**Background**
Police and army bomb disposal teams need a tracked robot with a jointed arm, a gripper and cameras, so that nobody has to walk up to a suspect object. The teams buy in small lots, about 20 robots a year, and repair them in their own workshops. A small machining and assembly shop will build them. The volume supports one dedicated moulding or forming tool at most, and two fitters assemble by hand.

**Goals**
- Drive at 4 km/h and climb building stairs (180 mm rise, 280 mm going).
- Handle 5 kg at 1.8 m ahead of the arm's shoulder and 0.8 m to either side, on level ground, without tipping.
- Reach luggage racks 2.1 m above the floor.
- Grip objects up to 180 mm wide with 200 N.
- Work for two hours on a charge.
- Stay under control where radio fails, over 150 m of 1.5 mm optical fibre. The fibre may not bend tighter than 15 mm radius.

**Constraints**
- At most 500 mm wide with the arm pointing ahead, for train aisles.
- At most 60 kg ready to run. Two people carry it, with 300 N upward on the grip at each end.
- 24 V system, like the teams' other equipment.
- Carries the teams' 3 kg disruptor, 62 mm in diameter, which recoils with 1,500 N for 4 ms. It is never fired with a load in the gripper.
- A hook line near the gripper pulls with 50 N.
- A stop button on the robot must halt all drives and cut the disruptor's supply, but leave the operator's picture.
- Rain, mud and dust.
- Users change batteries and tracks with hand tools.

# The design

**Decisions**

1. **Load cases.** I size everything at 60 kg, with about 15 kg of it swinging on the shoulder.
   - At full stretch the grip point lies 600 + 510 + 375 + 570 = 2,055 mm from the shoulder.
   - The shoulder then holds 49 N × 2.05 m for the load, plus about 147 N × 0.95 m for the arm: 241 N m.
   - The stairs slope at 33 degrees and ask for 589 N × sin 33° = 320 N of track pull.

2. **Four pivoting tracks and no main track.** A main track pair with separate flippers is the usual answer. Two more 70 mm belts would widen the tracks from 432 to 572 mm, or cost 72 mm of the 280 mm hull.
   - Instead each corner carries one track unit that swings about its own drive axle.
   - With the units level, the tip axles stand 1,326 mm apart, about four stair nosings.
   - The gap between front and rear wheels takes a battery case on each side.

3. **Two drives on one axle.** The drive shaft runs inside the hollow flipper shaft, so both motors stay in the dry hull.
   - A 200 W gearmotor gives 12 N m at a 92.5 mm pitch radius, or 130 N per track and 519 N in all.
   - At 140 rpm that is 1.36 m/s.
   - The flipper has a worm and a 27-tooth wheel: 6.5 N m × 27 × 0.6 = 105 N m. Standing on four tips takes 147 N × 0.418 m = 62 N m.
   - A blow on a tip would go straight into the worm's teeth, so the wheel sits on a tolerance ring that slips at 150 N m.

4. **A track that keeps its length.** The rubber is moulded round an endless aramid ply, because plain rubber would stretch out of pitch with the notched wheels. The frame is an acetal core between two 1.5 mm 7075 plates. The idler slides 4 mm each way for tension.

5. **An arm that folds beside itself.** Links 1 and 3 lie 88 mm to one side of link 2. The 55 mm tubes therefore pass with 33 mm between them, and the elbow closes to 10 degrees. The tubes are carbon, 55 × 50. At 241 N m they see 47 MPa, and the 7075 fittings' spigots about 62 MPa before any notch effect.

6. **Strain wave joints with the motor in the tube.** The flippers' worm stage slips at 150 N m, so it cannot carry the shoulder. A motor in line with the joint would make the shoulder block about 150 mm deep instead of 91. So the motor lies in the tube and turns a 3 to 1 bevel pair, then a 160 to 1 cup set.

   | Joint | Motor × 480 × 0.63 | Reducer, average | Needed |
   |---|---|---|---|
   | Shoulder, size 32 | 302 N m | 281 | 241 |
   | First elbow, size 25 | 166 N m | 140 | about 142 |
   | Second elbow, size 25 | 97 N m | 140 | about 73 |

   The first elbow is slightly over its average rating at full stretch. A pose that is kept there rests on the motor's brake. The hollow axes carry the cable.

7. **Turret.** A sealed hollow strain wave unit brings its own crossed roller bearing, rated for 254 N m while turning. At full stretch the arm puts 241 N m on it, only 5% less and with a guessed mass, so turning there isn't shown until the arm is weighed. At 1.8 m it puts 211. A belt and the unit reduce 250 to 1.

8. **Wrist and gripper.** The wrist needs about 36 N m, and the flippers' worm set gives 3.2 × 27 × 0.6 = 52, so I use it again. The roll axis is endless, through a slip ring.
   - Parallelogram fingers keep the jaws parallel up to 221 mm.
   - The lead screw's 3.1 kN, halved and taken over an 18 mm crank and a 112 mm finger, gives 249 N. The screw locks itself.

9. **Recoil.** A rigid cradle would pass 1,500 N to the wrist. Mine slides 30 mm on two rods against a damper. The shot gives 3.2 kg an impulse of 6 N s, so 5.6 J. With the barrel pointing up the weight adds 0.9 J. The damper's 250 N take up 7.5 J over the 30 mm. With the bushes' friction about 370 N should reach the arm, so the barrel's line may pass the first elbow, which has a peak of 220 N m, at 0.59 m at most, and nearer by what the arm's weight already takes. The computer allows a shot only in poses where the joints stay under their peaks.

10. **Tipping.** With the flippers 20 degrees down, each stands on its last roller and not on its tip, so the front edge of support lies 0.58 m ahead of the middle. At full stretch the body's 45 kg × 0.58 m = 26 kg m stands against 5 × 1.68 + 15 × 0.57 = 17. With raised flippers the edge is at 0.245 m and the same reach would tip it. The computer therefore works out the centre of mass from the joint angles and blocks such moves.

11. **Fibre.** A 1 N m motor turns the drum and holds a steady pull. At 300 rpm the 96 mm core winds 1.5 m/s, faster than the tracks drive. A traverse lays the fibre. Its eye and the outlet guide are bell mouths of 15 mm radius. The fibre's inner end turns into the drum round a guide of the same radius.

12. **Power and stop.** Two 25.2 V, 12 Ah packs hold 600 Wh. The stop button drops a contactor, so all drives lose power and the brakes close. Two relays in the wrist then open all four ways of the disruptor's socket. Cameras, computer and radio hang on another rail. One 6 mm cable with power, CAN and video runs up the arm from board to board.

**Making 20 a year**
- Hull sides, joint blocks and gear housings: milled 6061 and 7075. Bearing seats that must line up are bored in one set-up.
- Shafts, hubs and fittings: turned, with journals that belong together cut in one chucking.
- Pan, deck, flat covers and flipper plates: laser-cut sheet. The pan's ends are rolled.
- Battery cases, covers, camera head and reel shell: sintered PA12, which needs no tool.
- Tracks: the one mould, for 80 tracks a year.
- Bought: motors, reducers, bearings, worm wheels, carbon tubes, cameras, packs and slip rings.

**Assembly and service**
1. Build each hull side with its worm gears. Measure each bearing stack and peel its shim.
2. Press in the flipper shafts, backing the far bearing's inner ring so that no ball carries the force. Fit the frames, then the tracks, then the outer wheels, and last the track motors and driver boards.
3. Join the sides with the beams. Add the pan with its tray, then the deck with the reel and mast.
4. Build the two elbows on the bench; the shoulder is built up on the turret. Bond each tube with both square fittings on one surface plate.
5. Fit the turret, then the arm from the turret outward, threading the cable link by link.

A battery comes off with its case after four screws, and its plug parts by itself. For a track, slacken the idler and take off the outer wheel's six screws. An arm motor draws out once its tube fitting's four screws are undone.

**Check against the brief**
- Speed: met, 4.9 km/h.
- Stairs: pull is met, 519 N against 320. Grip on the nosings is to be tested.
- 5 kg at 1.8 m ahead: the joints hold it with the disruptor off. With link 1 level the first elbow then needs 142 × 1.2 / 1.455 = 117 N m of its 140. At the shoulder's 400 N m peak the two M4 screws on the pulled side of the tube fitting take about 3.8 kN each, before prying. That joint is to be tested. Stability is met on paper only with lowered flippers. The front pair then carries about 270 N × 0.34 m = 92 N m each, most of the 105 that its motors give. With raised flippers I expect 0.95 m from the turret. To be tested.
- 5 kg at 0.8 m to the side: about 1 m estimated, to be tested.
- Height: met, 381 + 2,055 = 2,436 mm.
- Grip: met, 221 mm and 249 N.
- Two hours: allows a mean of 300 W, to be tested.
- Fibre: length met, 200 m on the drum. Bending radius met: a plain hole through the drum's core would turn the fibre tighter than 15 mm, and the core's 2.5 mm wall is too thin for a wider curve. So a guide of 15 mm radius is printed inside the hollow drum, and the fibre enters along a groove round it. A drop of silicone in the groove keeps any pull off the free length behind it, which bends with about 27 mm.
- Width: met, 444 mm over the battery cases.
- Mass: the budget is 54 kg, but the pieces may come nearer 60. Their masses have to be added up before release, pieces lightened if they pass 60, and the buyer asked whether the 3 kg disruptor counts. To be weighed; this is the tightest target.
- Handles: 300 N at 57 mm bends each leg with 15 MPa, where 6061-T4 yields at about 110, and pulls its M6 screw with about 1 kN of the 9 that an A2-70 one bears. The pan's 2 mm end wall with its 3 mm backing plate is to be tested.
- 24 V: met, 25.2 V packs in parallel feed 24 V drives.
- Disruptor's size: met, the cradle's 31 mm radius suits the 62 mm barrel.
- Recoil: to be tested. With the barrel pointing up, 5.6 + 0.9 = 6.5 J have to be taken up. A 5 J damper would leave 1.5 J of that to the bushes' friction, which changes with wet and dirt, so this one takes 7.5 J within the 30 mm.
- Hook line: met in the nylon ledge, about 5 MPa at worst of the 40 or so that it bears, with the line pulling along the arm. Sideways at full stretch it puts 50 N × 1.83 m = 91 N m on the turret, whose motor gives 63, so the motor's brake must be specified to hold that.
- Stop: not shown yet. The model has the button, safety relay, contactor and tool board, but no circuit diagram. That must be drawn and checked for single faults, then proved on the first unit.
- Rain, mud and dust: gaskets, seals and sealed seams close the hull and most joints, which is to be tested. Missed at the reel: it stays open, and rain can reach its two motors with their built-in drivers. Both must be sealed types before release. The drum's motor has 32 mm of length to spare for that, but the traverse's is only 14 mm deep and the carriage runs up to its face, so a place for a sealed one has to be worked out.
- Battery change: met, with a hex key. Track change: hex keys and two spanners are enough, but whether the 5 mm lugs pass the rollers with the slack that the idler gives is to be tested.

Three of these changes are not yet made: the reel motors aren't sealed, the turret motor's brake has no holding torque specified, and the stop's circuit isn't drawn.

design.py (build123d, millimetres) builds the pieces and their assembly, and ends with product, the parts list, where each made piece names the folder of its shop programs. Its other words: bodies: what moves as one, the first standing still; joins: how the copies of a body hold; joints: a tree, each at 0 in the pose drawn; stops: copies that meet at the end of a range; loops: pins that close a linkage; couples: gears, screws, belts and cables; cables: drawn only; order: each copy with the way it comes from, and how far; show: about six seconds of the product at work; yearly: how many are made in a year; spec: the ratings, loads, sizes and flows of such a product; drives: what moves each axis; tools: tool points with their payload. Part 1 of 7:

FILE: design.py
"""Tracked bomb disposal robot: four flipper tracks, a three-link arm with gripper, a camera mast and a fibre reel. It faces -x."""
import math
from collections import defaultdict
from functools import partial

from build123d import *


def polar(r, angle):
    return r * math.cos(math.radians(angle)), r * math.sin(math.radians(angle))


def circle_of(d, count, start=0):
    return [polar(d / 2, start + 360 * k / count) for k in range(count)]


def corners(x, y):
    return [(x, y), (-x, y), (-x, -y), (x, -y)]


FRONT_LIFT, REAR_LIFT = 52, 48  # flippers above the level
LINK_ANGLES = (16, 93, 180)  # links 1 to 3, from +x toward +z

# Threads: pitch, tap drill, clearance hole
THREADS = {2.5: (0.45, 2.05, 2.9), 3: (0.5, 2.5, 3.4), 4: (0.7, 3.3, 4.5), 5: (0.8, 4.2, 5.5), 6: (1, 5, 6.6), 8: (1.25, 6.8, 9), 14: (1.5, 12.5, 14.5)}
# Screw heads: diameter, height, key. Cap screws are class 12.9, the others A2-70; every thread in metal, and every head on the hull, is set in sealing threadlocker.
CAP_HEADS = {2.5: (4.5, 2.5, 2), 3: (5.5, 3, 2.5), 4: (7, 4, 3), 5: (8.5, 5, 4), 6: (10, 6, 5), 8: (13, 8, 6)}
BUTTON_HEADS = {3: (5.7, 1.65, 2), 4: (7.6, 2.2, 2.5), 5: (9.5, 2.75, 3), 6: (10.5, 3.3, 4), 8: (14, 4.4, 5)}
SUNK_HEADS = {3: (6.72, 1.86, 2), 4: (8.96, 2.48, 2.5), 5: (11.2, 3.1, 3)}
DOG_D, DOG_L, DOG_HOLE = 2.5, 1, 2.6  # the point of an M4 x 6 set screw, ISO 4028, and the hole that it drives in
CLINCH_HOLE = 4.2  # for a self-clinching nut M3
# Ball bearings: bore, outside, width; 7902 has angular contact, the others are sealed
BEARINGS = {"686": (6, 13, 5), "688": (8, 16, 5), "608": (8, 22, 7), "6701": (12, 18, 4), "6702": (15, 21, 4), "6802": (15, 24, 5), "7902": (15, 28, 7), "6904": (20, 37, 9), "6806": (30, 42, 7), "6808": (40, 52, 7)}
CIRCLIPS = {15: (14.3, 17.1, 1), 30: (28.6, 35.1, 1.5), 40: (37.5, 45.5, 1.75)}  # rings without lugs for the grooves of DIN 471, by shaft: groove, outside, thickness
SMALL_JOURNAL = 8.007  # of the rollers and idlers, k5
LEAD_IN = 0.4  # chamfer on bores and spigots
BELT_PITCH, BELT_CORD, BELT_W, BELT_TEETH = 3, 0.38, 9, 100  # HTD 3M
SLIP, GRIP = 0.04, 0.01  # a spigot is this much under its bore; a bearing's seat or journal (N7, k5) is this much tight
RACE_NIP = 0.2  # a clamped outer ring stands this far proud of its seat, so that the narrowest ring sold is clamped too
END_FLOAT = 0.1  # of each of two bearings that face each other between shoulders
PEELED_SHIM = 0.5  # a laminated shim, sold 1 thick, as it is peeled when all lengths before it are at their nominal size

# Track unit; x runs from the drive axle to the idler, y = 0 to the rollers is negative, z = 0 is the middle of the track
AXLE_X, TRACK_Y = 245, 181
TRACK_W, TRACK_T, CLEAT_H, TRACK_LUGS = 70, 5, 8, 42
CLEAT_FOOT, CLEAT_TOP, CLEAT_W = 16, 11, 23
LUG_FOOT, LUG_TOP, LUG_H, LUG_W = 10, 6, 5, 36
CORD_W, CORD_T, CORD_RIB = 64, 1, 1.5  # the ply of cords on the pitch line, and the mould's ribs that carry it
WHEEL_R, WHEEL_NOTCHES = 90, 19
IDLER_X, IDLER_R, IDLER_W, IDLER_NOTCHES, IDLER_SPOKES = 418, 41.5, 14, 9, 9
ROLLERS, ROLLER_R, ROLLER_IN, ROLLER_OUT = ((103, -94), (205, -105), (291, -78), (375, -49)), 24, 20, 33
AXLE_Z, PLASTIC_GRIP = WHEEL_R + TRACK_T + CLEAT_H, 0.08  # a seat in acetal is cut this much tight; one of 16 mm holds up to 70 C
PLASTIC_SEAT = BEARINGS["688"][1] - PLASTIC_GRIP
SPOKES, SPOKE_W, SPOKE_SWEEP, SPOKE_HUB_D, DISC_D, DISC_T = 18, 7.5, 32, 78, 156, 8
RIM_IN, RIM_NOTCHED, RIM_BORE, RIM_LIP, RIM_KEYS = 9, 10, 165, 2, circle_of(DISC_D + 2, 3)
INNER_SPOKES, ROLLER_SHANK, ROLLER_END, ROLLER_FACE = 12, BEARINGS["608"][0], ROLLER_OUT - 5, ROLLER_OUT + 1.5
SLEEVE_D, SLEEVE_COLLAR, SLEEVE_HALF = 25, 27, ROLLER_IN - 1  # it carries a pair of rollers on two bearings
ROLLER_BEARING_Z = SLEEVE_HALF - BEARINGS["608"][2]
RETAINER_D, RETAINER_BORE, RETAINER_T, RETAINER_SCREWS = 68, 49, 2, circle_of(60, 6)  # the circlip, opened over the shaft, is 48 across
HUB_D, HUB_PCD, HUB_HEX, DRIVE_HEX = 52, 64, 17, 14
HUB_HEX_PLAY, DRIVE_HEX_PLAY = 0.08, 0.16  # the drive shaft's flats are this much under size, in the hub and in the motor
CORE_T, PLATE_T, PLATE_HUB_R, FRAME_PCD, FRAME_PILOT, FRAME_FLANGE, FRAME_FLANGE_T = 12, 1.5, 82, 58, 44, 70, 10
FRAME_EDGE = ((9, 81.5, 0), (356, 41, 4), (356, 30, 4), (318, 30, 6), (318, -12, 12), (344, -32, 8), (358, -11, 6), (378, -21, 6), (394, -48, 12), (384, -67, 12), (362, -66, 12), (333, -57, 14),
              (306, -93, 20), (280, -97, 12), (251, -77, 14), (216, -122, 20), (192, -122, 12), (156, -84, 14), (117, -111, 12), (91, -111, 12), (62, -66, 14), (20, -79.5, 0))
FRAME_WINDOWS = (((92, 6), (138, 6), (125, 50), (86, 52)), ((160, 6), (258, 10), (258, 31), (149, 46)), ((92, -15), (152, -15), (160, -54), (88, -50)), ((176, -15), (254, -12), (254, -38), (186, -56)))
CORE_WINDOWS = (((80, -57), (180, -62), (186, -85), (156, -76), (126, -79), (84, -72)), ((188, -62), (272, -40), (322, -38), (316, -55), (256, -65), (222, -87), (194, -83)), ((264, 6), (310, 6), (310, -20), (262, -20)))
FRAME_BOLTS = ((96, 62), (150, 56), (208, 49), (268, 42), (143, 28), (112, -5), (162, -4), (208, -3), (250, -1), (287, 20), (285, -28), (171, -42))
ARM_BOLTS, ARM_TRUNNION, ARM_T, TAKE_UP = ((340, -44), (360, -22)), (364, 16), 3, 4  # the idler slides this far each way, which is 7 mm of track
JACK_FACE, JACK_SLOT, JACK_L = 318, 14, 60

# Worm drive of the flippers and the wrist; z = 0 is the housing's outer face, the worm lies along x
WORM_MODULE, WORM_TEETH, WORM_D, WORM_FACE, WORM_THREAD_L, WORM_RUN_OUT, WORM_BACKLASH = 2.5, 27, 20, 16, 34, 5.7, 0.2
WORM_Y, WORM_Z, WORM_RIM = (WORM_MODULE * WORM_TEETH + WORM_D) / 2, -18, 1  # the wheel's rim stands this far beyond its throat
WORM_WHEEL_LOW, CLUTCH_D, CLUTCH_SEAT, CLUTCH_L = WORM_Z - WORM_FACE / 2, 38, 36, 20
WORM_HUB_D, WORM_CAP_SPIGOT = 43, 3 - PEELED_SHIM
ANGLE_MAGNET, ANGLE_SENSOR_Z, ANGLE_SENSOR_L = (54, 46, 2.5), -33, 18
WORM_LEAD = math.pi * WORM_MODULE
WORM_BOX, WORM_BOX_T, WORM_BOX_LOW, WORM_CAVITY, WORM_SEAT, WORM_FLANGE_PITCH = 46, 40, 61, 76, 36, 28
CAP_SCREWS = [polar(42.5, a) for a in (15, 165, -25, -155, -65, -115)]
CAP_D, CAP_T, INNER_BEARING_Z, OUTER_BEARING_Z = 94, 3, -35, -4
DRIVE_MOTOR_D, DRIVE_MOTOR_L, DRIVE_MOTOR_FLANGE, DRIVE_MOTOR_PILOT = 62, 88, 80, 40
DRIVE_MOTOR_SCREWS = [polar(35.5, a) for a in (20, 160, -55, -125)]
MOTOR_D, MOTOR_SHAFT, MOTOR_KEY, MOTOR_PCD, FLIPPER_MOTOR_L = 32, 8, 2, 26, 118
HULL_W, SIDE_T = 280, 6
TRACK_MID = TRACK_Y - HULL_W / 2 + SIDE_T  # from the corner housing's face
PLATE_OUT, INNER_WHEEL_Z = CORE_T / 2 + PLATE_T, TRACK_MID - ROLLER_OUT - RACE_NIP
DRIVE_SHAFT_BORE = (9, 80)  # diameter, depth

# Hull
HULL_L, HULL_LOW, HULL_TOP, HULL_R, PAN_T, DECK_T = 670, 38, 165, 30, 2, 3
GASKET_T, GASKET_GAP = 3, 2  # the deck lies on the beams, which set the foam's squeeze
DECK_Z, SIDE_TOP = HULL_TOP + DECK_T, HULL_TOP - GASKET_GAP
BEAM_X, BEAM_W, BEAM_H, POST_Y, BEAM_FOOT_Y = (-240, -125, 125, 240), 20, 16, 85, 100
DECK_SCREW_Y = 129
DECK_SCREWS = [(x, side * DECK_SCREW_Y) for x in BEAM_X for side in (-1, 1)]
PAN_SCREW_X, PAN_END_SCREW_Z = (-285, -170, -57, 57, 170, 285), (90, 150)
BATTERY_L, BATTERY_H, BATTERY_W, BATTERY_Z, BATTERY_WALL = 208, 102, 82, 112, 2.5
BATTERY_SCREWS = corners(BATTERY_L / 2 - 7, BATTERY_H / 2 - 7)
PACK = (178, BATTERY_H - 2 * BATTERY_WALL - 0.4, BATTERY_W - BATTERY_WALL - 1.7)
PACK_PLUG_TAIL, PACK_SCREWS = 14, ((-60, 40), (60, 40))  # the screws come from below: x, and z from the hull's side
HANDLE_D, HANDLE_W, HANDLE_OUT, HANDLE_R, HANDLE_Z = 18, 144, 57, 30, 143
HANDLE_PLATE_T, SOCKET_HOLE = 3, 14.2
BOARD_T, PLUG_PEGS = 1.6, ({6: 10.9, 8: 13.7}, 2.3, 3)  # a Mega-Fit header's pegs: x from its middle by the number of ways, y, diameter
CORNERS = {f"{where} {hand}": (end, side) for end, where in ((-1, "front"), (1, "rear")) for side, hand in ((-1, "left"), (1, "right"))}
DRIVER_BOARD, DRIVER_X, DRIVER_Z = (130, 62), 128, 114
DRIVER_PLUGS = {"bus": (0, -22), "a": (-36, -22), "b": (36, -22), "a encoder": (-44, 26), "b encoder": (44, 26), "angle": (60, 8)}
DRIVER_WAYS = {"bus": 8, "a": 6, "b": 6}  # so that the supply's lead fits no motor's plug
DRIVER_HOLES = corners(DRIVER_BOARD[0] / 2 - 4, DRIVER_BOARD[1] / 2 - 4)
POWER_BOARD, POWER_X = (126, 120), 23
HATCH, HATCH_OPENING, HATCH_GASKET_T, HATCH_GAP = (154, 124), (130, 100), 1, 0.8  # over the power board's fuses and plugs
HATCH_SCREWS = [(x * (HATCH[0] / 2 - 6), y * (HATCH[1] / 2 - 6)) for x in (-1, 0, 1) for y in (-1, 0, 1) if x or y]
POWER_PLUGS = {"left pack": (44, -46), "right pack": (44, 46), "drives": (-4, -50), "battery": (13, -50), "coil": (4, 52), "safety": (20, 52), "main": (21, -31), "rear left": (-23.5, -44), "front left": (-49.5, -44), "rear right": (-23.5, 44), "front right": (-49.5, 44),
               "arm": (-50, 14), "deck": (-50, -14), "computer": (55, -13), "radio": (55, 0), "switch": (55, 12), "front lamps": (4, 36), "rear lamps": (20, 36), "mast lamp": (40, 25)}
POWER_HOLES = corners(POWER_BOARD[0] / 2 - 4, POWER_BOARD[1] / 2 - 4)
TRAY, TRAY_T, TRAY_Z = (360, 180), 2, 50
TRAY_FEET = corners(TRAY[0] / 2 - 8, TRAY[1] / 2 - 8)
TRAY_UNITS = {"Computer": ((110, 84, 36), (-112, -40)), "Radio": ((96, 62, 22), (-112, 50)), "Ethernet switch": ((56, 50, 18), (136, 50)), "Contactor": ((44, 40, 44), (136, -55)), "Safety relay": ((56, 36, 30), (136, -4))}

# Arm
TURRET_X, SHOULDER_Z, LINKS, LINK_Y = -205, 381, (600, 510, 375), 94
TUBE_D, TUBE_BORE = 55, 50
FITTING_W, FITTING_T, FITTING_PITCH, FITTING_PILOT, FITTING_BOND, FITTING_THREAD, FITTING_CABLE_R = 58, 7, 48, 48, 45, 9.6, 19.3
FITTING_BORE, FITTING_PAD, FLANGE_T, FLANGE_FACE, FLANGE_PILOT, FITTING_PLAY = 45, 12, 2, 4, 3, 0.15  # the motor's flange lies between block and fitting
FITTING_CABLES = (-14, 14)  # degrees from the side of the block's cover
BEVEL_MODULE, BEVEL_TEETH, BEVEL_FACE = 1.25, (16, 48), 8
NOSE_D, NOSE_L, NOSE_BORE, NOSE_RECESS = 20, 13, 14, (16.2, 2.5)  # the shoulder's motor flange reaches out to its pinion; the recess stays clear of the motor's pilot
LOOSE_KEY_L, KEY_SEAT_DEPTH = 10, 1.2  # DIN 6885 A, in the shoulder motor's shaft
ARM_MOTORS = {"Shoulder motor": ("150 W, 4 to 1, 1000 rpm, 1 N m", 440, 125, 33), "Elbow motor": ("90 W, 3.3 to 1, 1200 rpm, 0.55 N m", 330, 105, 21),  # rating, grams, length, shaft
              "Upper elbow motor": ("60 W, 2.5 to 1, 1600 rpm, 0.32 N m", 280, 92, 21), "Wrist motor": ("60 W, 33 to 1, 135 rpm, 3.2 N m", 310, 102, 21)}
CUP_BEARING_TOP, WASHER_TOP, CUP_SCREW, SHIM_T, BEVEL_SCREW_Z = -5, -2, 6, 0.15, -5  # the heads of the cup's screws stand clear above the bearing
RACE_SHIM_T, SPLINE_DOWELS, SPLINE_ROOM = 0.5, (45, 225), 0.3  # the round and the diamond pin, in degrees; they alone locate the circular spline, in a recess this much larger
DIAMOND_HEAD = (3.95, 1, 3)  # across its lands, their width, across its relief
DIAMOND_COLLAR, COLLAR_RECESS = (6, 1), (6.5, 1.1)  # diameter, height: the pin's collar is caught between block and circular spline
ELBOW_FOLDED, ELBOW_OPEN = 10, 300  # degrees between the links; folded, the upper elbow lies just off the shoulder's block
JOINT_BOARD_D, JOINT_BOARD_HOLES = 82, circle_of(74, 3, 75)
GUIDE_TUBE, GUIDE_SEAT = (10, 9), 10.1  # outside, bore; the hole that it is bonded in
JOINT_PLUGS = {"axis": (-25, 3), "tube": (24, -9), "motor": (24, 9), "encoder": (-4, -34), "camera": (-6, 34.5)}
COVER_T, SPLINE_Z, DRIVEN_TUBE_Z, DRIVEN_END_Z, ARM_SOCKET = 2, 6, -43, -82, (16, -24)
BLOCK_WALL, DRIVEN_ROUND_Z, DRIVEN_WEB, DRIVEN_BOSS = 2.5, -28, 5, 2.5


class Reducer:
    """A strain wave cup set with its crossed roller bearing, and the heights that follow from them; z = 0 lies between the joint's two blocks."""

    def __init__(self, size, od, width, pcd, screw, length, boss, bore, boss_pcd, hub_h, bearing, clamp_t, tube_face, screws, cup_screws):
        self.size, self.od, self.width, self.pcd, self.screw, self.boss, self.bore, self.boss_pcd, self.bearing, self.tube_face, self.screws = size, od, width, pcd, screw, boss, bore, boss_pcd, bearing, tube_face, screws
        self.pitch_d, self.web = 2.54 * size, SPLINE_Z + width
        self.hub_top = self.web + hub_h
        self.floor, self.cup_end = self.hub_top + 0.3, self.hub_top - length
        self.apex, self.cup_boss = self.floor + 23.5, self.cup_end + 0.084 * self.pitch_d
        self.top, self.race_top = self.apex + 42, self.cup_end - 3.2
        self.race_low = self.race_top - bearing[2]
        self.hub_low, self.clamp_pcd = self.race_low - 3 + SHIM_T, bearing[1] + 9
        self.clamp_t, self.clamp_screw, self.clamp_floor = clamp_t, screw - 1, self.race_low - clamp_t - 1
        self.cup_holes = circle_of(boss_pcd, cup_screws)


SIZE_25 = Reducer(25, 85, 10, 75, 4, 37, 40, 20, 30, 5.2, (40, 65, 10), 5, 52, (25, 40), 8)
SIZE_32 = Reducer(32, 110, 14, 100, 5, 44, 52, 26, 40, 6.2, (50, 80, 13), 7, 64, (30, 50), 10)  # its cup is ordered with ten holes, as eight for M8 would leave the output hub no wall
# Outlines of the joint blocks, their tube toward +x, and the screws of their covers
BLOCKS = {
    "shoulder": (((64, -30), (64, 30), (32, 58), (-34, 58), (-58, 34), (-58, -34), (-34, -58), (32, -58)), ((43, 42), (43, -42), (-42.5, 42.5), (-42.5, -42.5))),
    "elbow": (((52, -42), (52, 42), (48, 46), (-24, 46), (-46, 24), (-46, -24), (-24, -46), (48, -46)), ((45, 39), (45, -39), (-32.5, 32.5), (-32.5, -32.5))),
    "upper elbow": (((52, -42), (52, 34), (44, 40, 10.5), (42, 74), (38, 78), (-37, 78), (-54, 24), (-47, -38), (-40, -46), (48, -46)), ((45, -39), (36, 72), (-33, 72), (-47.5, 22), (-39, -38))),
    "driven": (((52, -42), (52, 42), (48, 46), (-36, 46), (-50, 32), (-50, -32), (-36, -46), (48, -46)), ((45, 39), (45, -39), (-38, 34), (-38, -34))),
}
COVER_SPARES = {"upper elbow": ((6, -12), (6, 12), (34, 25))}  # spare threads, each closed by a screw

# Turret: hollow strain wave unit 25 on a plate, belt drive below
TURRET_SEAT_Z, TURRET_PLATE_T, TURRET_BODY, TURRET_FLANGE, TURRET_PCD, TURRET_OUTPUT_PCD, TURRET_INPUT_PCD = 265, 10, 90, 115, 102, 57, 35.5
TURRET_OUTPUT_Z, TURRET_INPUT_Z, TURRET_PULLEYS, TURRET_MOTOR_Z = TURRET_SEAT_Z + 21, TURRET_SEAT_Z - 33.5, (60, 24), 212
TURRET_POSTS = [(x - TURRET_X, side * POST_Y) for x in BEAM_X[:2] for side in (-1, 1)]
TURRET_MOTOR_POSTS, TURRET_COVER_SCREWS, TURRET_BOARD_HOLES = corners(18, 30), corners(47, 45), circle_of(74, 3)
FOOT_D, FOOT_T, FOOT_SCREWS = 96, 20, [polar(TURRET_OUTPUT_PCD / 2, a) for a in (30, 60, 120, 150, 210, 240, 300, 330)]
FOOT_TOP, SHOULDER_Y = TURRET_OUTPUT_Z + FOOT_T, LINK_Y - SIZE_32.apex
SHOULDER_PLATE_T, SHOULDER_PLATE_SCREWS, SHOULDER_COVER_SCREWS = 11, (-40, -29, 29, 40), ((-18, 317), (18, 317))
SHOULDER_PLATE_DOWELS, TURRET_BOARD_Z, TURRET_LAP = (-19, 19), DECK_Z + 30, 6
TURRET_RING, TURRET_RING_SCREWS, TURRET_RING_STUB, TURRET_TUBE_END = (22, 42), circle_of(34, 2), 14, DECK_Z + 6  # the slip ring hangs through the deck: diameter, length
TURRET_COVER_PLAN = ((-83, 48), (-23, 125), (117, 125), (145, 92))  # the right half
TURRET_COVER_ROOF, TURRET_COVER_EAVE, TURRET_COVER_TOP = ((-60, 36), (-40, 60), (58, 60), (72, 44)), 270, 295
SHOULDER_COVER_ROWS = ((-78, -52, 426, 64), (-62, -68, 441, 82), (55, -68, 441, 82), (92, -42, 418, 56))  # x, near side, top, radius
SHOULDER_COVER_LOW, SHOULDER_COVER_FAR, SHOULDER_CAMERA, SHELL = 303, 38, (-26, 340), 2.5
SHOULDER_SPARES = (((70, -52, SHOULDER_COVER_SCREWS[0][1]), (0, -1, 0)), ((-48, -2, 437), (0, 0, 1)))  # spare fixing points in the rear facet and the roof, each closed by its screw: place, way

# End block of link 3, in the worm drive's frame
WRIST_FACE, WRIST_NEAR, WRIST_FAR, WRIST_BOARD_FLOOR = 48, 11, -70, -38
WRIST_BLOCK = ((WRIST_FACE, 76), (34, 76, 10.5), (26, 82), (-42, 82), (-WORM_BOX, 78), (-WORM_BOX, -25), (-25, -46), (27, -46), (WRIST_FACE, -25))
WRIST_BLOCK_SCREWS = ((42, 70), (-40, 76), (-32.5, -32.5), (33.5, -32.5))
# Wrist: x forward from the pitch axis, y toward the left, z up
WRIST_HALF, WRIST_OFFSET, WRIST_LOW, WRIST_ARM_TOP, WRIST_ARM_NEAR, WRIST_ARM_BACK, WRIST_FLANGE, WRIST_PCD = 40, 19, -33, 41, 32, -43, 62, 51
WRIST_ARM_SCREWS = ((-37, -27), (-37, 35), (30, -27.5), (30, 35.5), (94, -27), (94, 35))
HOUSING_BACK, HOUSING_FRONT, HOUSING_TOP, HOUSING_ROUND, HOUSING_SEAM, WALL = 100, 191, 116, 24, 38, 2
HOUSING_END, WRIST_CABLE, TOOL_SOCKET = 4, (-4, 4), (150, 18)  # back wall; y and z of the cable's hole; x and y on the roof
HOUSING_JOINT = ((-24, -14), (16, -14), (16, 22), (-24, 22))  # y, z
GEAR_PLATE_T, GEAR_PLATE_SCREWS = 8, [(s * 35, z) for s in (-1, 1) for z in (-28, 22, 111)]
ROLL_Z, ROLL_FRONT, ROLL_BACK, ROLL_TEETH, ROLL_SCREWS, ROLL_POSTS = 74, 305, 170, (46, 16), circle_of(52, 4, 45), ((-29, 0), (29, 0))
ROLL_CABLE, ROLL_GEAR_SCREWS, ROLL_BORE, ROLL_MOTOR_L = (-31.5, -15), (0, 90), 25, 89
ROLL_PINION, ROLL_BACKLASH = sum(ROLL_TEETH) / 2, 0.06  # module 1
ROLL_FACE, ROLL_GEAR_HUB, PINION_BORE, PINION_JOURNAL = 7, 8, 6.1, BEARINGS["6701"][0] - 0.02
CAGE_MID, CAGE_T, CAGE_LEGS = ROLL_BACK + ROLL_GEAR_HUB + ROLL_FACE / 2, 5, (9.6, 20, -11, 5)  # the legs from the pinion's axis: x, x, y, y
CAGE_HALF, CAGE_SEAT = HOUSING_FRONT - CAGE_MID, BEARINGS["6701"][1] - GRIP
CAGE_DOWELS, CAGE_SCREWS = [[(s * 15, y - ROLL_PINION) for s in (-1, 1)] for y in (1, -6)]
SHROUD_LOW, SHROUD_CHAMFER, SHROUD_SCREWS = 29, 17, ((-25, -30), (25, -30))
LEDGE_W, LEDGE_T, EYE_AT, EYE_D = 26, 8, ROLL_FRONT + 38, 20
NECK_D, NECK_WAIST, NECK_BORE, NECK_END, NECK_SCREWS = 54, 44, 40, 385, [polar(23.5, a) for a in (30, 150, 210, 330)]
CRADLE_AXIS, CRADLE_R, CRADLE_CLAWS, CRADLE_SHOULDER = (83, 30), (31, 37), ((199, 222), (264, 286)), (25, 4)  # the shoulder's radius and thickness
CRADLE_OUT, CRADLE_LOW, CRADLE_BASE = 91, 67, (47.5, 84.5, 70.5)  # the base's sides and top
# Recoil mount: the cradle slides back on two rods, against a damper; y and z of each
RECOIL, RECOIL_WALLS, RECOIL_NEAR, RECOIL_LOW = 30, (7, 6), WRIST_HALF + 1, CRADLE_BASE[2] + 0.5  # stroke; the housing's back and front wall
RECOIL_RODS, RECOIL_ROD, RECOIL_SCREWS = ((54, 80), (78, 80)), (8, 90), ((50, 107), (81, 105), (66, 79))
SLIDE_BUSH, SLIDE_LUG_TOP = (10, 12), 87
DAMPER_AT, DAMPER, DAMPER_STUD, DAMPER_PAD = (66, 99), (14, 72, 5), 6, 10  # thread, length, rod
SLIDE_LUGS = (CRADLE_CLAWS[0][0] + RECOIL_WALLS[0] + RECOIL, CRADLE_CLAWS[1][1] - RECOIL_WALLS[1] - SLIDE_BUSH[1])  # x of their backs; the housing's walls stop them
TOOL_BOARD, TOOL_BOARD_Z = (56, 40), 0  # cuts the tool's socket off
TOOL_PLUGS, TOOL_HOLES = {"in": (-10, -13), "out": (-10, 13), "tool": (12, 15), "camera": (12, -15)}, corners(TOOL_BOARD[0] / 2 - 4, TOOL_BOARD[1] / 2 - 4)
TWIN_BOARD, TWIN_BOARD_Z = (66, 60), 62  # drives roll and grip, and another the mast's pan and tilt
TWIN_PLUGS = {"bus": (0, -23), "a": (-15, 23), "b": (15, 23), "a encoder": (-28, -6), "b encoder": (28, -6)}
TWIN_HOLES = corners(TWIN_BOARD[0] / 2 - 4, TWIN_BOARD[1] / 2 - 4)
# Gripper: x as in the wrist, y outward from its axis
INNER_PIVOT, OUTER_PIVOT, FINGER_L, FINGER_W, FINGER_OPEN, CRANK, FORK_W = (428, 28), (422, 49), 112, 16, 54, 18, 14
FINGER_SEAM = (40, 1, 0.3)  # a line across both links: from the outer pivot, width, depth
PIN_SEATS = {4: 3.98, 5: 4.97, 8: 7.97}  # reamed tight for hardened dowels
FINGER_IN, FINGER_T, CHEEK_IN, CHEEK_T, JAW_W, CHEEK_SCREWS = 7.5, 5, 13, 3, 25, [(399, s * y) for s in (-1, 1) for y in (24, 38)]
JAW = ((-9, -8, 6), (78, -8, 0), (78, -6, 0), (14, 29, 8), (-14, 30, 8))  # from the inner link's pin
NOTCH_X, NOTCH_ANGLE, NOTCH_FLANK, PAD, JAW_POCKET = 32, 20, 18, (10, 2), (14, 72, 1)  # V for round work, its rubber pads, and the pocket in the jaw's back: x, x, y
FINGER_SHUT, SQUEEZE = math.degrees(math.asin(-(INNER_PIVOT[1] + JAW[0][1]) / FINGER_L)), 1  # where the jaws meet; the nut is free to go this much further
GRIP_CAMERA, GRIP_CAMERA_AT, GRIP_MOUNT, GRIP_CABLE_X = (22, 26), (424, 30), (394.5, 416, 3), 369  # diameter, length; x of its face, height over the fingers' plane; x, x, foot
STROKE = 2 * CRANK * math.tan(math.radians(FINGER_OPEN - FINGER_SHUT) / 2)
# Camera clamp on link 3: x forward from the second elbow
CLAMP_X, CLAMP_HALF, CLAMP_SCREWS = (66, 116), 40, [(x, z) for x in (74, 108) for z in (-34, 34)]
CLAMP_LAMP, CLAMP_SIGHT = (168, -72, 45, 24), (150, -90, -34, 44)  # x, y, z of the face, diameter: both stand out on struts, to look past the wrist's block
CLAMP_RINGS, STRUT_W, SIGHT_L, ARM_CAMERA = (81, 101), 12, 90, (92, 48, 42)  # the camera's length, width, height

# Deck fittings
LAMP_BAR_X, LAMP_BAR_L, LAMP_BAR_HALF, LAMP_BAR_H, LAMP_D = (-340, 352), 36, 86, 58, 22  # x of the front and the rear bar's face
LAMPS, LAMP_BAR_SCREWS = [(s * y, z) for s in (-1, 1) for y, z in ((50, 42), (70, 20))], ((-27, -24), (-27, 24))
ANTENNA_AT, ANTENNA_TOP, STOP_AT, STOP_POST_H = (366, -102), 625, (-22, 100), 88
SOCKETS = {"payload 1": (-38, -108), "payload 2": (-38, -76), "mast": (70, -114), "reel": (88, -82), "fibre": (88, 82), "antenna": (312, -112)}
SWITCH_AT, SWITCH_D, SWITCH_TAIL = (30, 100), 19, 32  # the main switch lies flush beside the stop button
BUSH_HOLE = 12
DECK_BOARD_X, TURRET_PASSAGES = 172, ((TURRET_X - 2.5, 25.5), (TURRET_X - 3.6, -24.9))  # under the turret board's plugs: from the power board, to the slip ring
DECK_PASSAGES = [*TURRET_PASSAGES, STOP_AT, *[(x - math.copysign(28, x), 0) for x in LAMP_BAR_X]]  # for cables
MAST_AT, MAST_FOOT_H, MAST_D, MAST_FOOT_SCREWS = (16, -114), 52, 22, circle_of(38, 4, 45)
MAST_EAR, MAST_CLAMP_SCREWS, MAST_SOCKET_D = (-28, 9, 22), ((-21, 30), (-21, 44)), 16  # the foot's clamp: x of its end, half its width, z of its underside
MAST_SLIT = (2, 50, (-34.5, 32))  # width, the saw's diameter, and x and z of where its centre stops
# Mast head: x and y from the post
PAN_LOW, PAN_FLOOR, PAN_TOP, PAN_D, PAN_BOX, PAN_LID_SCREWS = 331, 358, 393, 66, (104, 22), ((-26, 0), (98, 0))
PAN_HUB_D, PAN_HUB_H, PAN_HUB_SCREWS, POST_TOP, PAN_SET_SCREW_Z = 44, 18, circle_of(36, 3), PAN_FLOOR - 1, PAN_FLOOR - 6.2
PAN_BEARINGS = (PAN_LOW, PAN_LOW + PAN_HUB_H - 1 - BEARINGS["6802"][2])  # z of their lower faces
PAN_CIRCLIP_Z = PAN_BEARINGS[1] + BEARINGS["6802"][2] + END_FLOAT + CIRCLIPS[15][2]
TILT_HUB, TILT_HUB_BACK = (32, 16, 7.5), 8  # length, height, thickness; its back lies this far behind the axis
TILT_SEAT = BEARINGS["686"][1] + 0.05  # reamed after printing; the bearing is glued in
TILT_AT, YOKE_X, YOKE_IN, YOKE_OUT, YOKE_TOP = (20, 492), (-2, 44), 29, 60, 514
HEAD_X, HEAD_HALF, HEAD_Z, HEAD_LAMP, ZOOM = (-48, 42), 28, (464, 526), (28, 62, 543), (84, 40, 46)
SERVO_BOX, SERVO_END, SERVO_CAN, SERVO_HOLES = (46, 32, 25), 14.5, (24.4, 31), ((8, 9), (8, -9), (-25, 9), (-25, -9))  # worm gear motor 46 x 32
SERVO_SET_SCREW = 7.49  # from the axis to the top of an M4 x 5 on the shaft's flat
SERVO_BACK_HOLES, MAST_SPARES = ((10, 0), (-16, 0)), (PAN_LOW - 9, PAN_LOW - 19)  # two screws close spare threads in the post
# Reel: x from its axis
REEL_X, REEL_Z, REEL_R, REEL_HALF, REEL_PLATE_T, REEL_FOOT = 218, 303, 110, 54, 2, 5
REEL_SCREWS = [*[(x, REEL_Z + z) for x, z in (polar(REEL_R - 6, a) for a in (10, 50, 90, 130, 170))], *[(-REEL_R + 6, z) for z in (250, 225, 195, 178)], (-40, 178), (88, 178), (REEL_R - 6, 255)]
DRUM_D, DRUM_CORE, DRUM_HALF, DRUM_SHAFT, FIBRE_D, GUARD_W, GUARD_H, GUARD_FOOT = 150, 96, 44, 12, 136, 50, 26, 6.5
GUARD_SCREW_X = (12, 56, 100)
REEL_SPARES = [*[(x, z - 18) for x, z in circle_of(104, 5, 90)], *[(41 + x, z - 29) for x, z in corners(10, 10)], (57, -91), (-78, -114)]  # spare threads in the left plate, each closed by a screw
GUIDE_AT, REEL_INLET = (122, 390), (-REEL_R, -30, DECK_Z + 42)
GUIDE_L, GUIDE_SPIGOT, GUIDE_STALK_D, GUIDE_MOUTH_D = 62, 20, 17, 38
FIBRE_BEND, FIBRE_THROAT, FIBRE_BELL, FIBRE_EYE = 15, 5, 11, (16, 24)
# The traverse lays the fibre: x and height from the drum's axis
TRAVERSE_SCREW, TRAVERSE_ROD, TRAVERSE_EYE, TRAVERSE_STROKE, CARRIAGE_T = polar(91, 110), polar(100, 97), (22, 86), 36, 8
TRAVERSE_ROD_D, TRAVERSE_MOTOR_D, TRAVERSE_MOTOR_L, TRAVERSE_MOTOR_SCREWS = 6, 28, REEL_HALF - TRAVERSE_STROKE - CARRIAGE_T / 2, circle_of(19, 2)
CARRIAGE_GUIDE = REEL_HALF - TRAVERSE_STROKE + CARRIAGE_T / 2  # its bush on the rod meets the right plate at the stroke's end
FERRULE_END, FIBRE_SLOT, FIBRE_SLOT_W, FIBRE_SLOT_FLOOR, FIBRE_ENTRY, DRUM_SCREW = -28, (-24, -2), 5, -1.5, 4, 37  # along the drum's shaft: the fibre sweeps out through a slot
FIBRE_TURN = (28.9, -16)  # the fibre turns inward round this point in the drum; a circle of its bending radius runs into the core's face there within 3 degrees

# Cables
TRUNK_D, MOTOR_LEAD_D, LEAD_D, SIGNAL_D, CORE_D = 6, 5, 3.5, 2.5, 1.5
PLUG_H, SOCKET_TAIL, SOCKET_H = {"large": 26, "middle": 17.5, "small": 8}, 12, 26  # header and plug together
CONTACT_H = 6  # where a core meets its header's pin

UP = (Align.CENTER, Align.CENTER, Align.MIN)
DOWN = (Align.CENTER, Align.CENTER, Align.MAX)
CUT = Mode.SUBTRACT
FLIP = Rot(180, 0, 0)
X, Y, Z = Vector(1, 0, 0), Vector(0, 1, 0), Vector(0, 0, 1)


def facing(point, normal, x_dir=None):
    """A place whose z looks out of the work."""
    return Plane(origin=point, x_dir=x_dir, z_dir=normal).location


def spots(points, z, normal=Z):
    return [facing((x, y, z), normal, X) for x, y in points]


def raised(places, by):
    return [at * Pos(0, 0, by) for at in places]


def outline(*points, radius=0, plane=Plane.XY):
    """A flat shape through points (x, y) or (x, y, corner radius)."""
    with BuildSketch(plane) as shape:
        Polygon(*[p[:2] for p in points], align=None)
        for p in points:
            if r := (p[2] if len(p) > 2 else radius):
                fillet(shape.vertices().sort_by_distance((*p[:2], 0))[0], r)
    return shape.sketch


def half_section(*points):
    """What a turned piece is revolved from: points (diameter, z) or (diameter, z, chamfer)."""
    path, plain = [], [Vector(p[0] / 2, p[1]) for p in points]
    for k, p in enumerate(points):
        sides = (plain[k - 1], plain[(k + 1) % len(points)])
        path += [plain[k] + (q - plain[k]).normalized() * p[2] for q in sides] if len(p) > 2 else [plain[k]]
    with BuildSketch(Plane.XZ) as shape:
        Polygon(*path, align=None)
    return shape.sketch


def milled(shape, cutter, plane=Plane.XY, wall=0, bosses=(), keep=()):
    """What a cutter of that diameter clears of a flat shape, inside its wall, round its screw bosses and round what is kept."""
    r = cutter / 2 + 0.2
    kept = [grown(face, r) for solid in keep for face in solid.faces()]
    with BuildSketch(plane) as pocket:
        add(grown(shape, -wall - r))
        if bosses:
            with Locations(*bosses):
                Circle(4 + r, mode=CUT)
        for solid in kept:
            add(solid, mode=CUT)
        offset(amount=r)
    return pocket.sketch


def grown(shape, by):
    with BuildSketch() as larger:
        add(shape)
        offset(amount=by)
    return larger.sketch


def discs(d, *centres):
    with BuildSketch() as shape:
        with Locations(*centres):
            Circle(d / 2)
    return shape.sketch


def between(x0, x1, y0, y1):
    return outline((x0, y0), (x1, y0), (x1, y1), (x0, y1))


def rib(a, b, width):
    with BuildSketch() as shape:
        SlotCenterPoint((Vector(a) + Vector(b)) / 2, b, width)
    return shape.sketch


def blended(shapes, cutter, plane):
    """Flat shapes as one outline, with the inside corners that a cutter of that diameter leaves."""
    with BuildSketch(plane) as shape:
        for one in shapes:
            add(one)
        offset(amount=cutter / 2 + 0.2)
        offset(amount=-cutter / 2 - 0.2)
    return shape.sketch


def bored(places, d, depth):
    with Locations(*places):
        Cylinder(d / 2, depth, align=DOWN, mode=CUT)


def seat(places, d, depth):
    """A bore with a lead-in."""
    bored(places, d, depth)
    with Locations(*places):
        Cone(d / 2, d / 2 + LEAD_IN, LEAD_IN, align=DOWN, mode=CUT)


def clearance(places, size, depth):
    bored(places, THREADS[size][2], depth)


def tapped(places, size, depth, through=False):
    """A blind thread is drilled two and a half pitches deeper."""
    pitch, drill, _ = THREADS[size]
    bored(places, size, depth)
    if not through:
        bored(places, drill, depth + 2.5 * pitch)


def countersunk(places, size, depth):
    clearance(places, size, depth)
    head, height, _ = SUNK_HEADS[size]
    with Locations(*places):
        Cone(size / 2, head / 2, height, align=DOWN, mode=CUT)


def tooth_width(module, teeth, radius, backlash):
    """Half the angle, in degrees, that a 20 degree involute tooth takes up at that radius."""
    pitch, involute = module * teeth / 2, lambda a: math.tan(a) - a
    base = pitch * math.cos(math.radians(20))
    return math.degrees((math.pi * module / 2 - backlash) / (2 * pitch) + involute(math.radians(20)) - involute(math.acos(min(base / radius, 1))))


def gear_outline(module, teeth, backlash, plane=Plane.XY, turn=0, longer=0):
    """Involute teeth, one of them centred on x."""
    pitch = module * teeth / 2
    root, tip = pitch - 1.25 * module, pitch + module + longer
    foot = max(root, pitch * math.cos(math.radians(20)))
    flank = [(r, tooth_width(module, teeth, r, backlash)) for r in (foot, (foot + tip) / 2, tip)]
    with BuildSketch(plane) as shape:
        with BuildLine():
            for k in range(teeth):
                at, step = turn + 360 * k / teeth, 360 / teeth
                for side in (-1, 1):
                    ThreePointArc(*[polar(r, at + side * w) for r, w in flank])
                Line(polar(tip, at - flank[2][1]), polar(tip, at + flank[2][1]))
                ends = (at + flank[0][1], at + step - flank[0][1])
                Polyline(polar(foot, ends[0]), *[polar(root, a) for a in ends if foot > root], polar(foot, ends[1]))
        make_face()
    return shape.sketch


def circlip_groove(shaft, journal, z):
    """Points of a shaft's profile, upward; the groove's upper flank lies at z."""
    groove, _, thickness = CIRCLIPS[shaft]
    return [(journal, z - thickness - 0.1), (groove, z - thickness - 0.1), (groove, z), (journal, z)]


def radial(d, z, angles):
    """Places on a round face, looking outward."""
    return [facing((*polar(d / 2, a), z), (*polar(1, a), 0)) for a in angles]


def hexagon(across_flats, z):
    with BuildSketch(Plane.XY.offset(z)) as shape:
        RegularPolygon(across_flats / 2, 6, major_radius=False)
    return shape.sketch


# Standard parts
def make_screw(standard, d, length):
    with BuildPart() as screw:
        top = 0
        if standard == "ISO4026":
            revolve(half_section((0, 0), (d, 0), (d, -length, 0.12 * d), (0, -length)), Axis.Z)
            key, deep = d / 2, 0.4 * min(d, length)
        elif standard == "ISO4028":
            revolve(half_section((0, 0), (d, 0), (d, DOG_L - length), (DOG_D, DOG_L - length), (DOG_D, -length), (0, -length)), Axis.Z)
            key, deep = d / 2, 0.4 * d
        elif standard == "ISO10642":
            head, deep, key = SUNK_HEADS[d]
            revolve(half_section((0, 0), (head, 0), (d, -deep), (d, -length, 0.1 * d), (0, -length)), Axis.Z)
        else:
            head, top, key = {"ISO4762": CAP_HEADS, "ISO7380": BUTTON_HEADS}[standard][d] if standard != "TAPPING" else (1.93 * d, 0.8 * d, 0.7 * d)
            crown = [(head, top, 0.1 * d)] if standard != "ISO7380" else [(head, 0.15 * top), (0.85 * head, 0.55 * top), (0.52 * head, top)]
            revolve(half_section((0, -length), (d, -length, 0.12 * d), (d, 0), (head, 0), *crown, (0, top)), Axis.Z)
            deep = 0.55 * top
        extrude(hexagon(key, top), -deep, mode=CUT)
    return screw.part


def make_lock_nut():
    """ISO 10511 M4."""
    with BuildPart() as nut:
        extrude(hexagon(7, 0), 3.2)
        Cylinder(3.1, 5, align=UP)
        Hole(2)
    return nut.part


def make_nut(size, across_flats, height):
    with BuildPart() as nut:
        extrude(hexagon(across_flats, 0), height)
        Hole(size / 2)
    return nut.part


def make_clinch_nut():
    """M3; its body stands on the sheet."""
    with BuildPart() as nut:
        revolve(half_section((3, -0.9), (CLINCH_HOLE, -0.9), (CLINCH_HOLE, 0), (6.3, 0), (6.3, 1.5), (3, 1.5)), Axis.Z)
    return nut.part


def make_rod(d, length):
    with BuildPart() as rod:
        revolve(half_section((0, 0), (d, 0), (d, -length, 0.1 * d), (0, -length)), Axis.Z)
    return rod.part


def make_cable_bush(hole, wall):
    """Its flange lies on z = 0."""
    with BuildPart() as bush:
        revolve(half_section((hole - 2, 1.5, 0.6), (hole + 2.5, 1.5), (hole + 2.5, 0), (hole + 0.08, 0), (hole + 0.08, -wall, LEAD_IN), (hole - 2, -wall)), Axis.Z)
    return bush.part


def make_ring(outside, bore, height):
    """Washers, spacers, ring magnets and lengths of tube."""
    with BuildPart() as ring:
        Cylinder(outside / 2, height, align=UP)
        Hole(bore / 2)
    return ring.part


def make_dowel(d, length):
    with BuildPart() as pin:
        revolve(half_section((0, 0), (d, 0, 0.1 * d), (d, length, 0.1 * d), (0, length)), Axis.Z)
    return pin.part


def make_diamond_pin(d, shank, head):
    """Its round shank stands on the collar at z = 0; its head hangs below, relieved along x."""
    (across, land, relief), (collar, thick) = DIAMOND_HEAD, DIAMOND_COLLAR
    end, tip = -thick - head, math.sqrt(across**2 - land**2) / 2
    with BuildPart() as pin:
        revolve(half_section((0, end), (across, end, 0.2 * d), (across, -thick), (collar, -thick), (collar, 0), (d, 0), (d, shank, 0.1 * d), (0, shank)), Axis.Z)
        for side in (-1, 1):
            flats = [(side * x, y) for x, y in ((relief / 2, 0), (land / 2, tip), (land / 2, d), (d, d), (d, -d), (land / 2, -d), (land / 2, -tip))]
            extrude(outline(*flats, plane=Plane.XY.offset(end)), head, dir=Z, mode=CUT)
    return pin.part


def make_standoff(length, stud):
    """Hexagon standoff M3, male and female; its foot stands on z = 0."""
    with BuildPart() as post:
        extrude(hexagon(5.5, 0), length)
        Cylinder(1.5, stud, align=DOWN)
        bored([Pos(0, 0, length)], 3, min(length - 1, 6))
    return post.part


def make_bearing_ring(bore, outside, width, inner):
    """The balls or rollers are drawn as one ridge on the inner ring."""
    split, ridge, mid = bore + 0.32 * (outside - bore), 0.1 * (outside - bore), width / 2
    with BuildPart() as ring:
        if inner:
            revolve(half_section((bore, 0), (split, 0), (split, mid - ridge / 2), (split + ridge, mid), (split, mid + ridge / 2), (split, width), (bore, width)), Axis.Z)
        else:
            split += 0.1
            revolve(half_section((outside, 0, 0.3), (outside, width, 0.3), (split, width), (split, mid + ridge / 2), (split + ridge, mid), (split, mid - ridge / 2), (split, 0)), Axis.Z)
    return ring.part


def make_lip_seal(shaft, outside, width):
    with BuildPart() as seal:
        revolve(half_section((outside, 0), (outside, width), (shaft + 2, width), (shaft, 1.5), (shaft, 0.8), (shaft + 2, 0.8), (shaft + 4, width - 1), (outside - 2, width - 1), (outside - 2, 0)), Axis.Z)
    return seal.part


def make_o_ring(bore, cord):
    with BuildPart() as ring:
        Torus((bore + cord) / 2, cord / 2)
    return ring.part


def make_circlip(groove, outside, thickness):
    """Of even section, without lugs."""
    with BuildPart() as clip:
        with BuildSketch():
            Circle(outside / 2)
            Circle(groove / 2, mode=CUT)
            with Locations((outside / 2, 0)):
                Rectangle(outside / 2, 1.5, mode=CUT)
        extrude(amount=thickness)
    return clip.part

def make_gearmotor(d, length, pilot, shaft, flange=None, face_holes=None, screw=3):
    """Planetary head, motor, brake and encoder behind the mounting face at z = 0. pilot: diameter, height. flange: side, pitch of its holes."""
    head = 0.42 * length
    with BuildPart() as case:
        revolve(half_section((0, pilot[1]), (pilot[0] - SLIP, pilot[1], 0.3), (pilot[0] - SLIP, 0), (d, 0), (d, -head), (d - 2, -head), (d - 2, -0.8 * length), (d, -0.8 * length), (d, -length, 1), (0, -length)), Axis.Z)
        if flange:
            with BuildSketch():
                RectangleRounded(flange[0], flange[0], 3)
            extrude(amount=-4)
            clearance(spots(corners(flange[1] / 2, flange[1] / 2), 0), 3, 4)
            bored([Pos(0, 0, pilot[1])], pilot[0] - 5, 0.5)  # the pilot's rim bears on a bearing's outer ring
        else:
            bored(spots(circle_of(face_holes, 4, 45), 0), screw, 6)
        bored([Pos(0, 0, pilot[1])], shaft + 0.06, pilot[1] + 10)
        bored([Pos(0, 0, -6)], shaft + 4.1, 3.1)
    return case.part


def make_gearmotor_shaft(d, length, key=0, loose_key=False):
    """With its key, with the seat for a loose one, or with a flat."""
    with BuildPart() as shaft:
        revolve(half_section((0, -9.05), (d + 4, -9.05), (d + 4, -6.05), (d, -6.05), (d, length, 0.4), (0, length)), Axis.Z)
        if loose_key:
            with Locations(key_seat(d, length)):
                add(make_key(key - GRIP), mode=CUT)
        with Locations((d / 2, 0, length - 1)):
            if key and not loose_key:
                Box(0.8 * key, key, min(13, length - 5), align=DOWN)
        with Locations((d / 2, 0, length)):
            if not key:
                Box(1, d, min(14, length - 4), align=DOWN, mode=CUT)
    return shaft.part


def key_seat(d, length):
    """The floor of the seat for a loose key, near the end of a motor's shaft."""
    return facing((d / 2 - KEY_SEAT_DEPTH, 0, length - 1 - LOOSE_KEY_L / 2), X, Z)


def make_key(width=MOTOR_KEY):
    with BuildPart() as key:
        with BuildSketch():
            SlotOverall(LOOSE_KEY_L, width)
        extrude(amount=MOTOR_KEY)
    return key.part


def make_unit_case(length, width, height):
    """A cased electronic unit."""
    with BuildPart() as case:
        Box(length, width, height, align=UP)
        fillet(case.edges().filter_by(Axis.Z), min(3, width / 5))
    return case.part


def make_footed_unit(length, width, height):
    """A cased unit with a foot at each end."""
    with BuildPart() as case:
        with BuildSketch():
            RectangleRounded(length, width, 3)
        extrude(amount=height)
        Box(length + 20, 14, 2, align=UP)
        clearance(spots([(-length / 2 - 5, 0), (length / 2 + 5, 0)], 2), 3, 2)
    return case.part


def belt_radius(teeth):
    """Of the belt's land on a pulley with 3 mm round teeth."""
    return teeth * BELT_PITCH / math.tau - BELT_CORD


def make_pulley(teeth, bore, hub=True):
    with BuildPart() as pulley:
        with BuildSketch(Plane.XY.offset(1)):
            Circle(belt_radius(teeth))
            with PolarLocations(belt_radius(teeth) - 0.3, teeth):
                Circle(1.05, mode=CUT)
        extrude(amount=BELT_W + 1)
        with Locations((0, 0, 0), (0, 0, BELT_W + 2)):
            Cylinder(belt_radius(teeth) + 2, 1, align=UP)
        if hub:
            Cylinder(8, BELT_W + 10, align=UP)
            bored([facing((8, 0, BELT_W + 6.5), X)], 3, 8)
        else:
            clearance(spots(circle_of(TURRET_INPUT_PCD, 6), BELT_W + 3), 3, BELT_W + 3)
        Hole(bore / 2)
    return pulley.part


def belt_wheels(first, second, teeth):
    """Both pulleys, at the distance that this belt gives them."""
    r1, r2, apart = first * BELT_PITCH / math.tau, second * BELT_PITCH / math.tau, 100
    for _ in range(9):
        lean = math.asin((r1 - r2) / apart)
        apart = (teeth * BELT_PITCH - math.pi * (r1 + r2) - 2 * lean * (r1 - r2)) / (2 * math.cos(lean))
    return [(0, 0, belt_radius(first)), (apart, 0, belt_radius(second))]


def make_belt(wheels):
    with BuildPart() as belt:
        with BuildSketch(Plane.XY.offset(1.5)):
            add(belt_outline(wheels, 1.2, 0))
            add(belt_outline(wheels, 0, 0), mode=CUT)
            with Locations(*[at * Pos(-0.3, 0) for at in belt_stations(wheels, BELT_CORD, BELT_TEETH)]):
                Circle(0.85)
        extrude(amount=BELT_W)
    return belt.part


def make_round_unit(d, length):
    """A lamp or camera that looks along z, its glass sunk in its face at z = 0."""
    with BuildPart() as unit:
        revolve(half_section((0, -1), (d - 5, -1), (d - 3, 0), (d, 0, 0.5), (d, -length, 1), (0, -length)), Axis.Z)
    return unit.part


def make_board(length, width, holes, pegs=()):
    with BuildPart() as board:
        with BuildSketch():
            RectangleRounded(length, width, 3)
        extrude(amount=BOARD_T)
        bored(spots(holes, BOARD_T), 3.2, BOARD_T)
        if pegs:
            bored(spots(pegs, BOARD_T), PLUG_PEGS[2], BOARD_T)
    return board.part


# Track unit
def belt_runs(wheels):
    """The way of a belt round wheels (x, y, r), anticlockwise: for each its centre, radius, and the angles at which the belt meets and leaves it."""
    leave = []
    for (x0, y0, r0), (x1, y1, r1) in zip(wheels, wheels[1:] + wheels[:1]):
        leave.append(math.degrees(math.atan2(y1 - y0, x1 - x0) - math.acos((r0 - r1) / math.hypot(x1 - x0, y1 - y0))))
    return [(Vector(x, y), r, leave[k - 1], leave[k - 1] + (leave[k] - leave[k - 1]) % 360) for k, (x, y, r) in enumerate(wheels)]


def belt_outline(wheels, out, z):
    runs = belt_runs(wheels)
    with BuildSketch(Plane.XY.offset(z)) as shape:
        with BuildLine():
            for (centre, r, meet, leave), (after, r_after, _, _) in zip(runs, runs[1:] + runs[:1]):
                CenterArc(centre, r + out, meet, leave - meet)
                Line(centre + polar(r + out, leave), after + polar(r_after + out, leave))
        make_face()
    return shape.sketch


def belt_stations(wheels, cord, count, shift=0):
    """Places at even steps along the cords, on the belt's inner face, with x pointing outward."""
    runs, legs = belt_runs(wheels), []
    for (centre, r, meet, leave), (after, r_after, _, _) in zip(runs, runs[1:] + runs[:1]):
        start, end = centre + polar(r, leave), after + polar(r_after, leave)
        legs.append((math.radians(leave - meet) * (r + cord), lambda t, c=centre, r=r, a=meet, b=leave: (c + polar(r, a + t * (b - a)), a + t * (b - a))))
        legs.append(((end - start).length, lambda t, p=start, q=end, a=leave: (p + (q - p) * t, a)))
    stations, total = [], sum(length for length, _ in legs)
    for k in range(count):
        s = (k + shift) * total / count
        for length, place in legs:
            if s < length:
                point, angle = place(s / length)
                stations.append(Location(point, angle))
                break
            s -= length
    return stations


TRACK_WHEELS = [(0, 0, WHEEL_R), *[(x, y, ROLLER_R) for x, y in ROLLERS], (IDLER_X, 0, IDLER_R)]
LUG_STATIONS = belt_stations(TRACK_WHEELS, TRACK_T / 2, TRACK_LUGS)


def mesh_angle(stations, x, toward):
    """The angle about (x, 0) of the belt's tooth that lies furthest that way."""
    point = max((at.position for at in stations), key=lambda p: toward * p.X)
    return math.degrees(math.atan2(point.Y, point.X - x))


def make_track():
    cleat = outline((TRACK_T - 1.5, -CLEAT_FOOT / 2), (TRACK_T + CLEAT_H - 0.2, -CLEAT_TOP / 2), (TRACK_T + CLEAT_H - 0.2, CLEAT_TOP / 2), (TRACK_T - 1.5, CLEAT_FOOT / 2))
    lug = outline((1, -LUG_FOOT / 2), (1, LUG_FOOT / 2), (-LUG_H, LUG_TOP / 2), (-LUG_H, -LUG_TOP / 2))
    with BuildPart() as track:
        extrude(belt_outline(TRACK_WHEELS, TRACK_T, -TRACK_W / 2), TRACK_W)
        extrude(belt_outline(TRACK_WHEELS, 0, -TRACK_W / 2), TRACK_W, mode=CUT)
        for z, width, shift in ((-TRACK_W / 2, CLEAT_W, 0), (CLEAT_W - TRACK_W / 2, TRACK_W - 2 * CLEAT_W, 0.5), (TRACK_W / 2 - CLEAT_W, CLEAT_W, 0)):  # three staggered rows of cleats
            with BuildSketch(Plane.XY.offset(z)):
                with Locations(*belt_stations(TRACK_WHEELS, TRACK_T / 2, TRACK_LUGS, shift)):
                    add(cleat)
            extrude(amount=width, dir=Z)
        with BuildSketch():  # drive lugs, which also guide it between the rollers
            with Locations(*LUG_STATIONS):
                add(lug)
        extrude(amount=LUG_W / 2, dir=Z, both=True)
        add(make_track_cords(), mode=CUT)
        with BuildSketch():  # grooves that the ribs under the cords leave
            with Locations(*belt_stations(TRACK_WHEELS, TRACK_T / 2, TRACK_LUGS, 0.5)[::2]):
                Rectangle(TRACK_T - CORD_T + 0.2, CORD_RIB)
        extrude(amount=TRACK_W / 2, dir=Z, both=True, mode=CUT)
    return track.part


def make_track_cords():
    """The track is moulded round them. They stretch 0.03% under the drive's peak pull of 325 N, and the tensioner sets 250 N."""
    with BuildPart() as ply:
        extrude(belt_outline(TRACK_WHEELS, (TRACK_T + CORD_T) / 2, -CORD_W / 2), CORD_W)
        extrude(belt_outline(TRACK_WHEELS, (TRACK_T - CORD_T) / 2, -CORD_W / 2), CORD_W, mode=CUT)
    return ply.part


def lug_notch(r):
    return outline((r + 1, -LUG_FOOT / 2 - 2), (r + 1, LUG_FOOT / 2 + 2), (r - LUG_H - 0.8, LUG_TOP / 2 + 1.4, 2.6), (r - LUG_H - 0.8, -LUG_TOP / 2 - 1.4, 2.6))


def spoke_windows(inner, outer, count, width, sweep, corner):
    """The openings between swept spokes."""
    def edge(turn, side):
        return [polar(r, turn - sweep * t**0.6 + side * math.degrees(width / 2 / r) * lean) for t, lean in ((0, 1.1), (0.5, 1.25), (1, 1.05)) for r in [inner + t * (outer - inner)]]
    a, b = edge(0, 1), edge(360 / count, -1)
    with BuildSketch() as window:
        with BuildLine():
            ThreePointArc(*a)
            RadiusArc(a[2], b[2], -outer)
            ThreePointArc(*b[::-1])
            Line(b[0], a[0])
        make_face()
        offset(amount=-corner)
        offset(amount=corner)
    with BuildSketch() as windows:
        with PolarLocations(0, count):
            add(window.sketch)
    return windows.sketch


def disc_outline(grow, z):
    """The wheel's edge, with round keys that drive the rim."""
    with BuildSketch(Plane.XY.offset(z)) as shape:
        Circle(DISC_D / 2 + grow)
        with Locations(*RIM_KEYS):
            Circle(3.2 + grow)
        fillet(shape.vertices(), 2.6)
    return shape.sketch


def make_spoked_wheel():
    with BuildPart() as wheel:
        extrude(disc_outline(0, 0), DISC_T)
        extrude(spoke_windows(SPOKE_HUB_D / 2, DISC_D / 2 - 2.5, SPOKES, SPOKE_W, SPOKE_SWEEP, 1.6), DISC_T, dir=Z, mode=CUT)
        with BuildSketch():  # the spokes are thinned from behind
            Circle(DISC_D / 2 - 2.5)
            Circle(SPOKE_HUB_D / 2, mode=CUT)
        extrude(amount=3, mode=CUT)
        Hole(HUB_D / 2)
        clearance(spots(circle_of(HUB_PCD, 6), DISC_T), 5, DISC_T)
        tapped(spots(RIM_KEYS, DISC_T), 3, DISC_T, through=True)
    return wheel.part


def notched_rim(face):
    """The blank of a wheel that carries the track. z = 0 is the spoked wheel's inner face; the notches are on the frame's side."""
    back = RIM_IN - ROLLER_OUT + DISC_T
    with Locations((0, 0, back)):
        Cylinder(WHEEL_R, face - back, align=UP)
    bored([Pos(0, 0, -1)], RIM_BORE, -back)
    extrude(lug_notches(WHEEL_R, WHEEL_NOTCHES, back), RIM_NOTCHED, dir=Z, mode=CUT)


def lug_notches(r, count, z):
    with BuildSketch(Plane.XY.offset(z)) as notches:
        with PolarLocations(0, count):
            add(lug_notch(r))
    return notches.sketch


def make_wheel_rim():
    """Its lip is screwed to the wheel's keys."""
    with BuildPart() as rim:
        notched_rim(DISC_T + RIM_LIP)
        extrude(disc_outline(0.05, -1), DISC_T + 1, mode=CUT)
        Hole(DISC_D / 2 - 3)
        clearance(spots(RIM_KEYS, DISC_T + RIM_LIP), 3, RIM_LIP)
    return rim.part


def make_inner_wheel():
    """It idles on the flipper shaft."""
    _, outside, width = BEARINGS["6808"]
    with BuildPart() as wheel:
        notched_rim(DISC_T)
        extrude(spoke_windows(RETAINER_D / 2 + 2, DISC_D / 2, INNER_SPOKES, 6, 10, 3.1), DISC_T, both=True, mode=CUT)
        Hole(outside / 2 - 2)
        seat([Pos(0, 0, DISC_T)], outside - PLASTIC_GRIP, width - RACE_NIP)
        tapped(spots(RETAINER_SCREWS, DISC_T), 3, DISC_T + 1, through=True)
    return wheel.part


def make_wheel_retainer():
    with BuildPart() as ring:
        Cylinder(RETAINER_D / 2, RETAINER_T, align=UP)
        Hole(RETAINER_BORE / 2)
        clearance(spots(RETAINER_SCREWS, RETAINER_T), 3, RETAINER_T)
    return ring.part


def make_wheel_hub():
    face, end = ROLLER_OUT - DISC_T, ROLLER_OUT + 5
    with BuildPart() as hub:
        revolve(half_section((0, 4), (25, 4, LEAD_IN), (25, 12), (40, face - 8), (HUB_PCD + 12, face - 8), (HUB_PCD + 12, face, LEAD_IN), (HUB_D - SLIP, face), (HUB_D - SLIP, end, 2), (25, end), (25, end - 7), (0, end - 7)), Axis.Z)
        extrude(hexagon(HUB_HEX + SLIP, 4), end, mode=CUT)
        tapped(spots(circle_of(HUB_PCD, 6), face), 5, 8, through=True)
    return hub.part
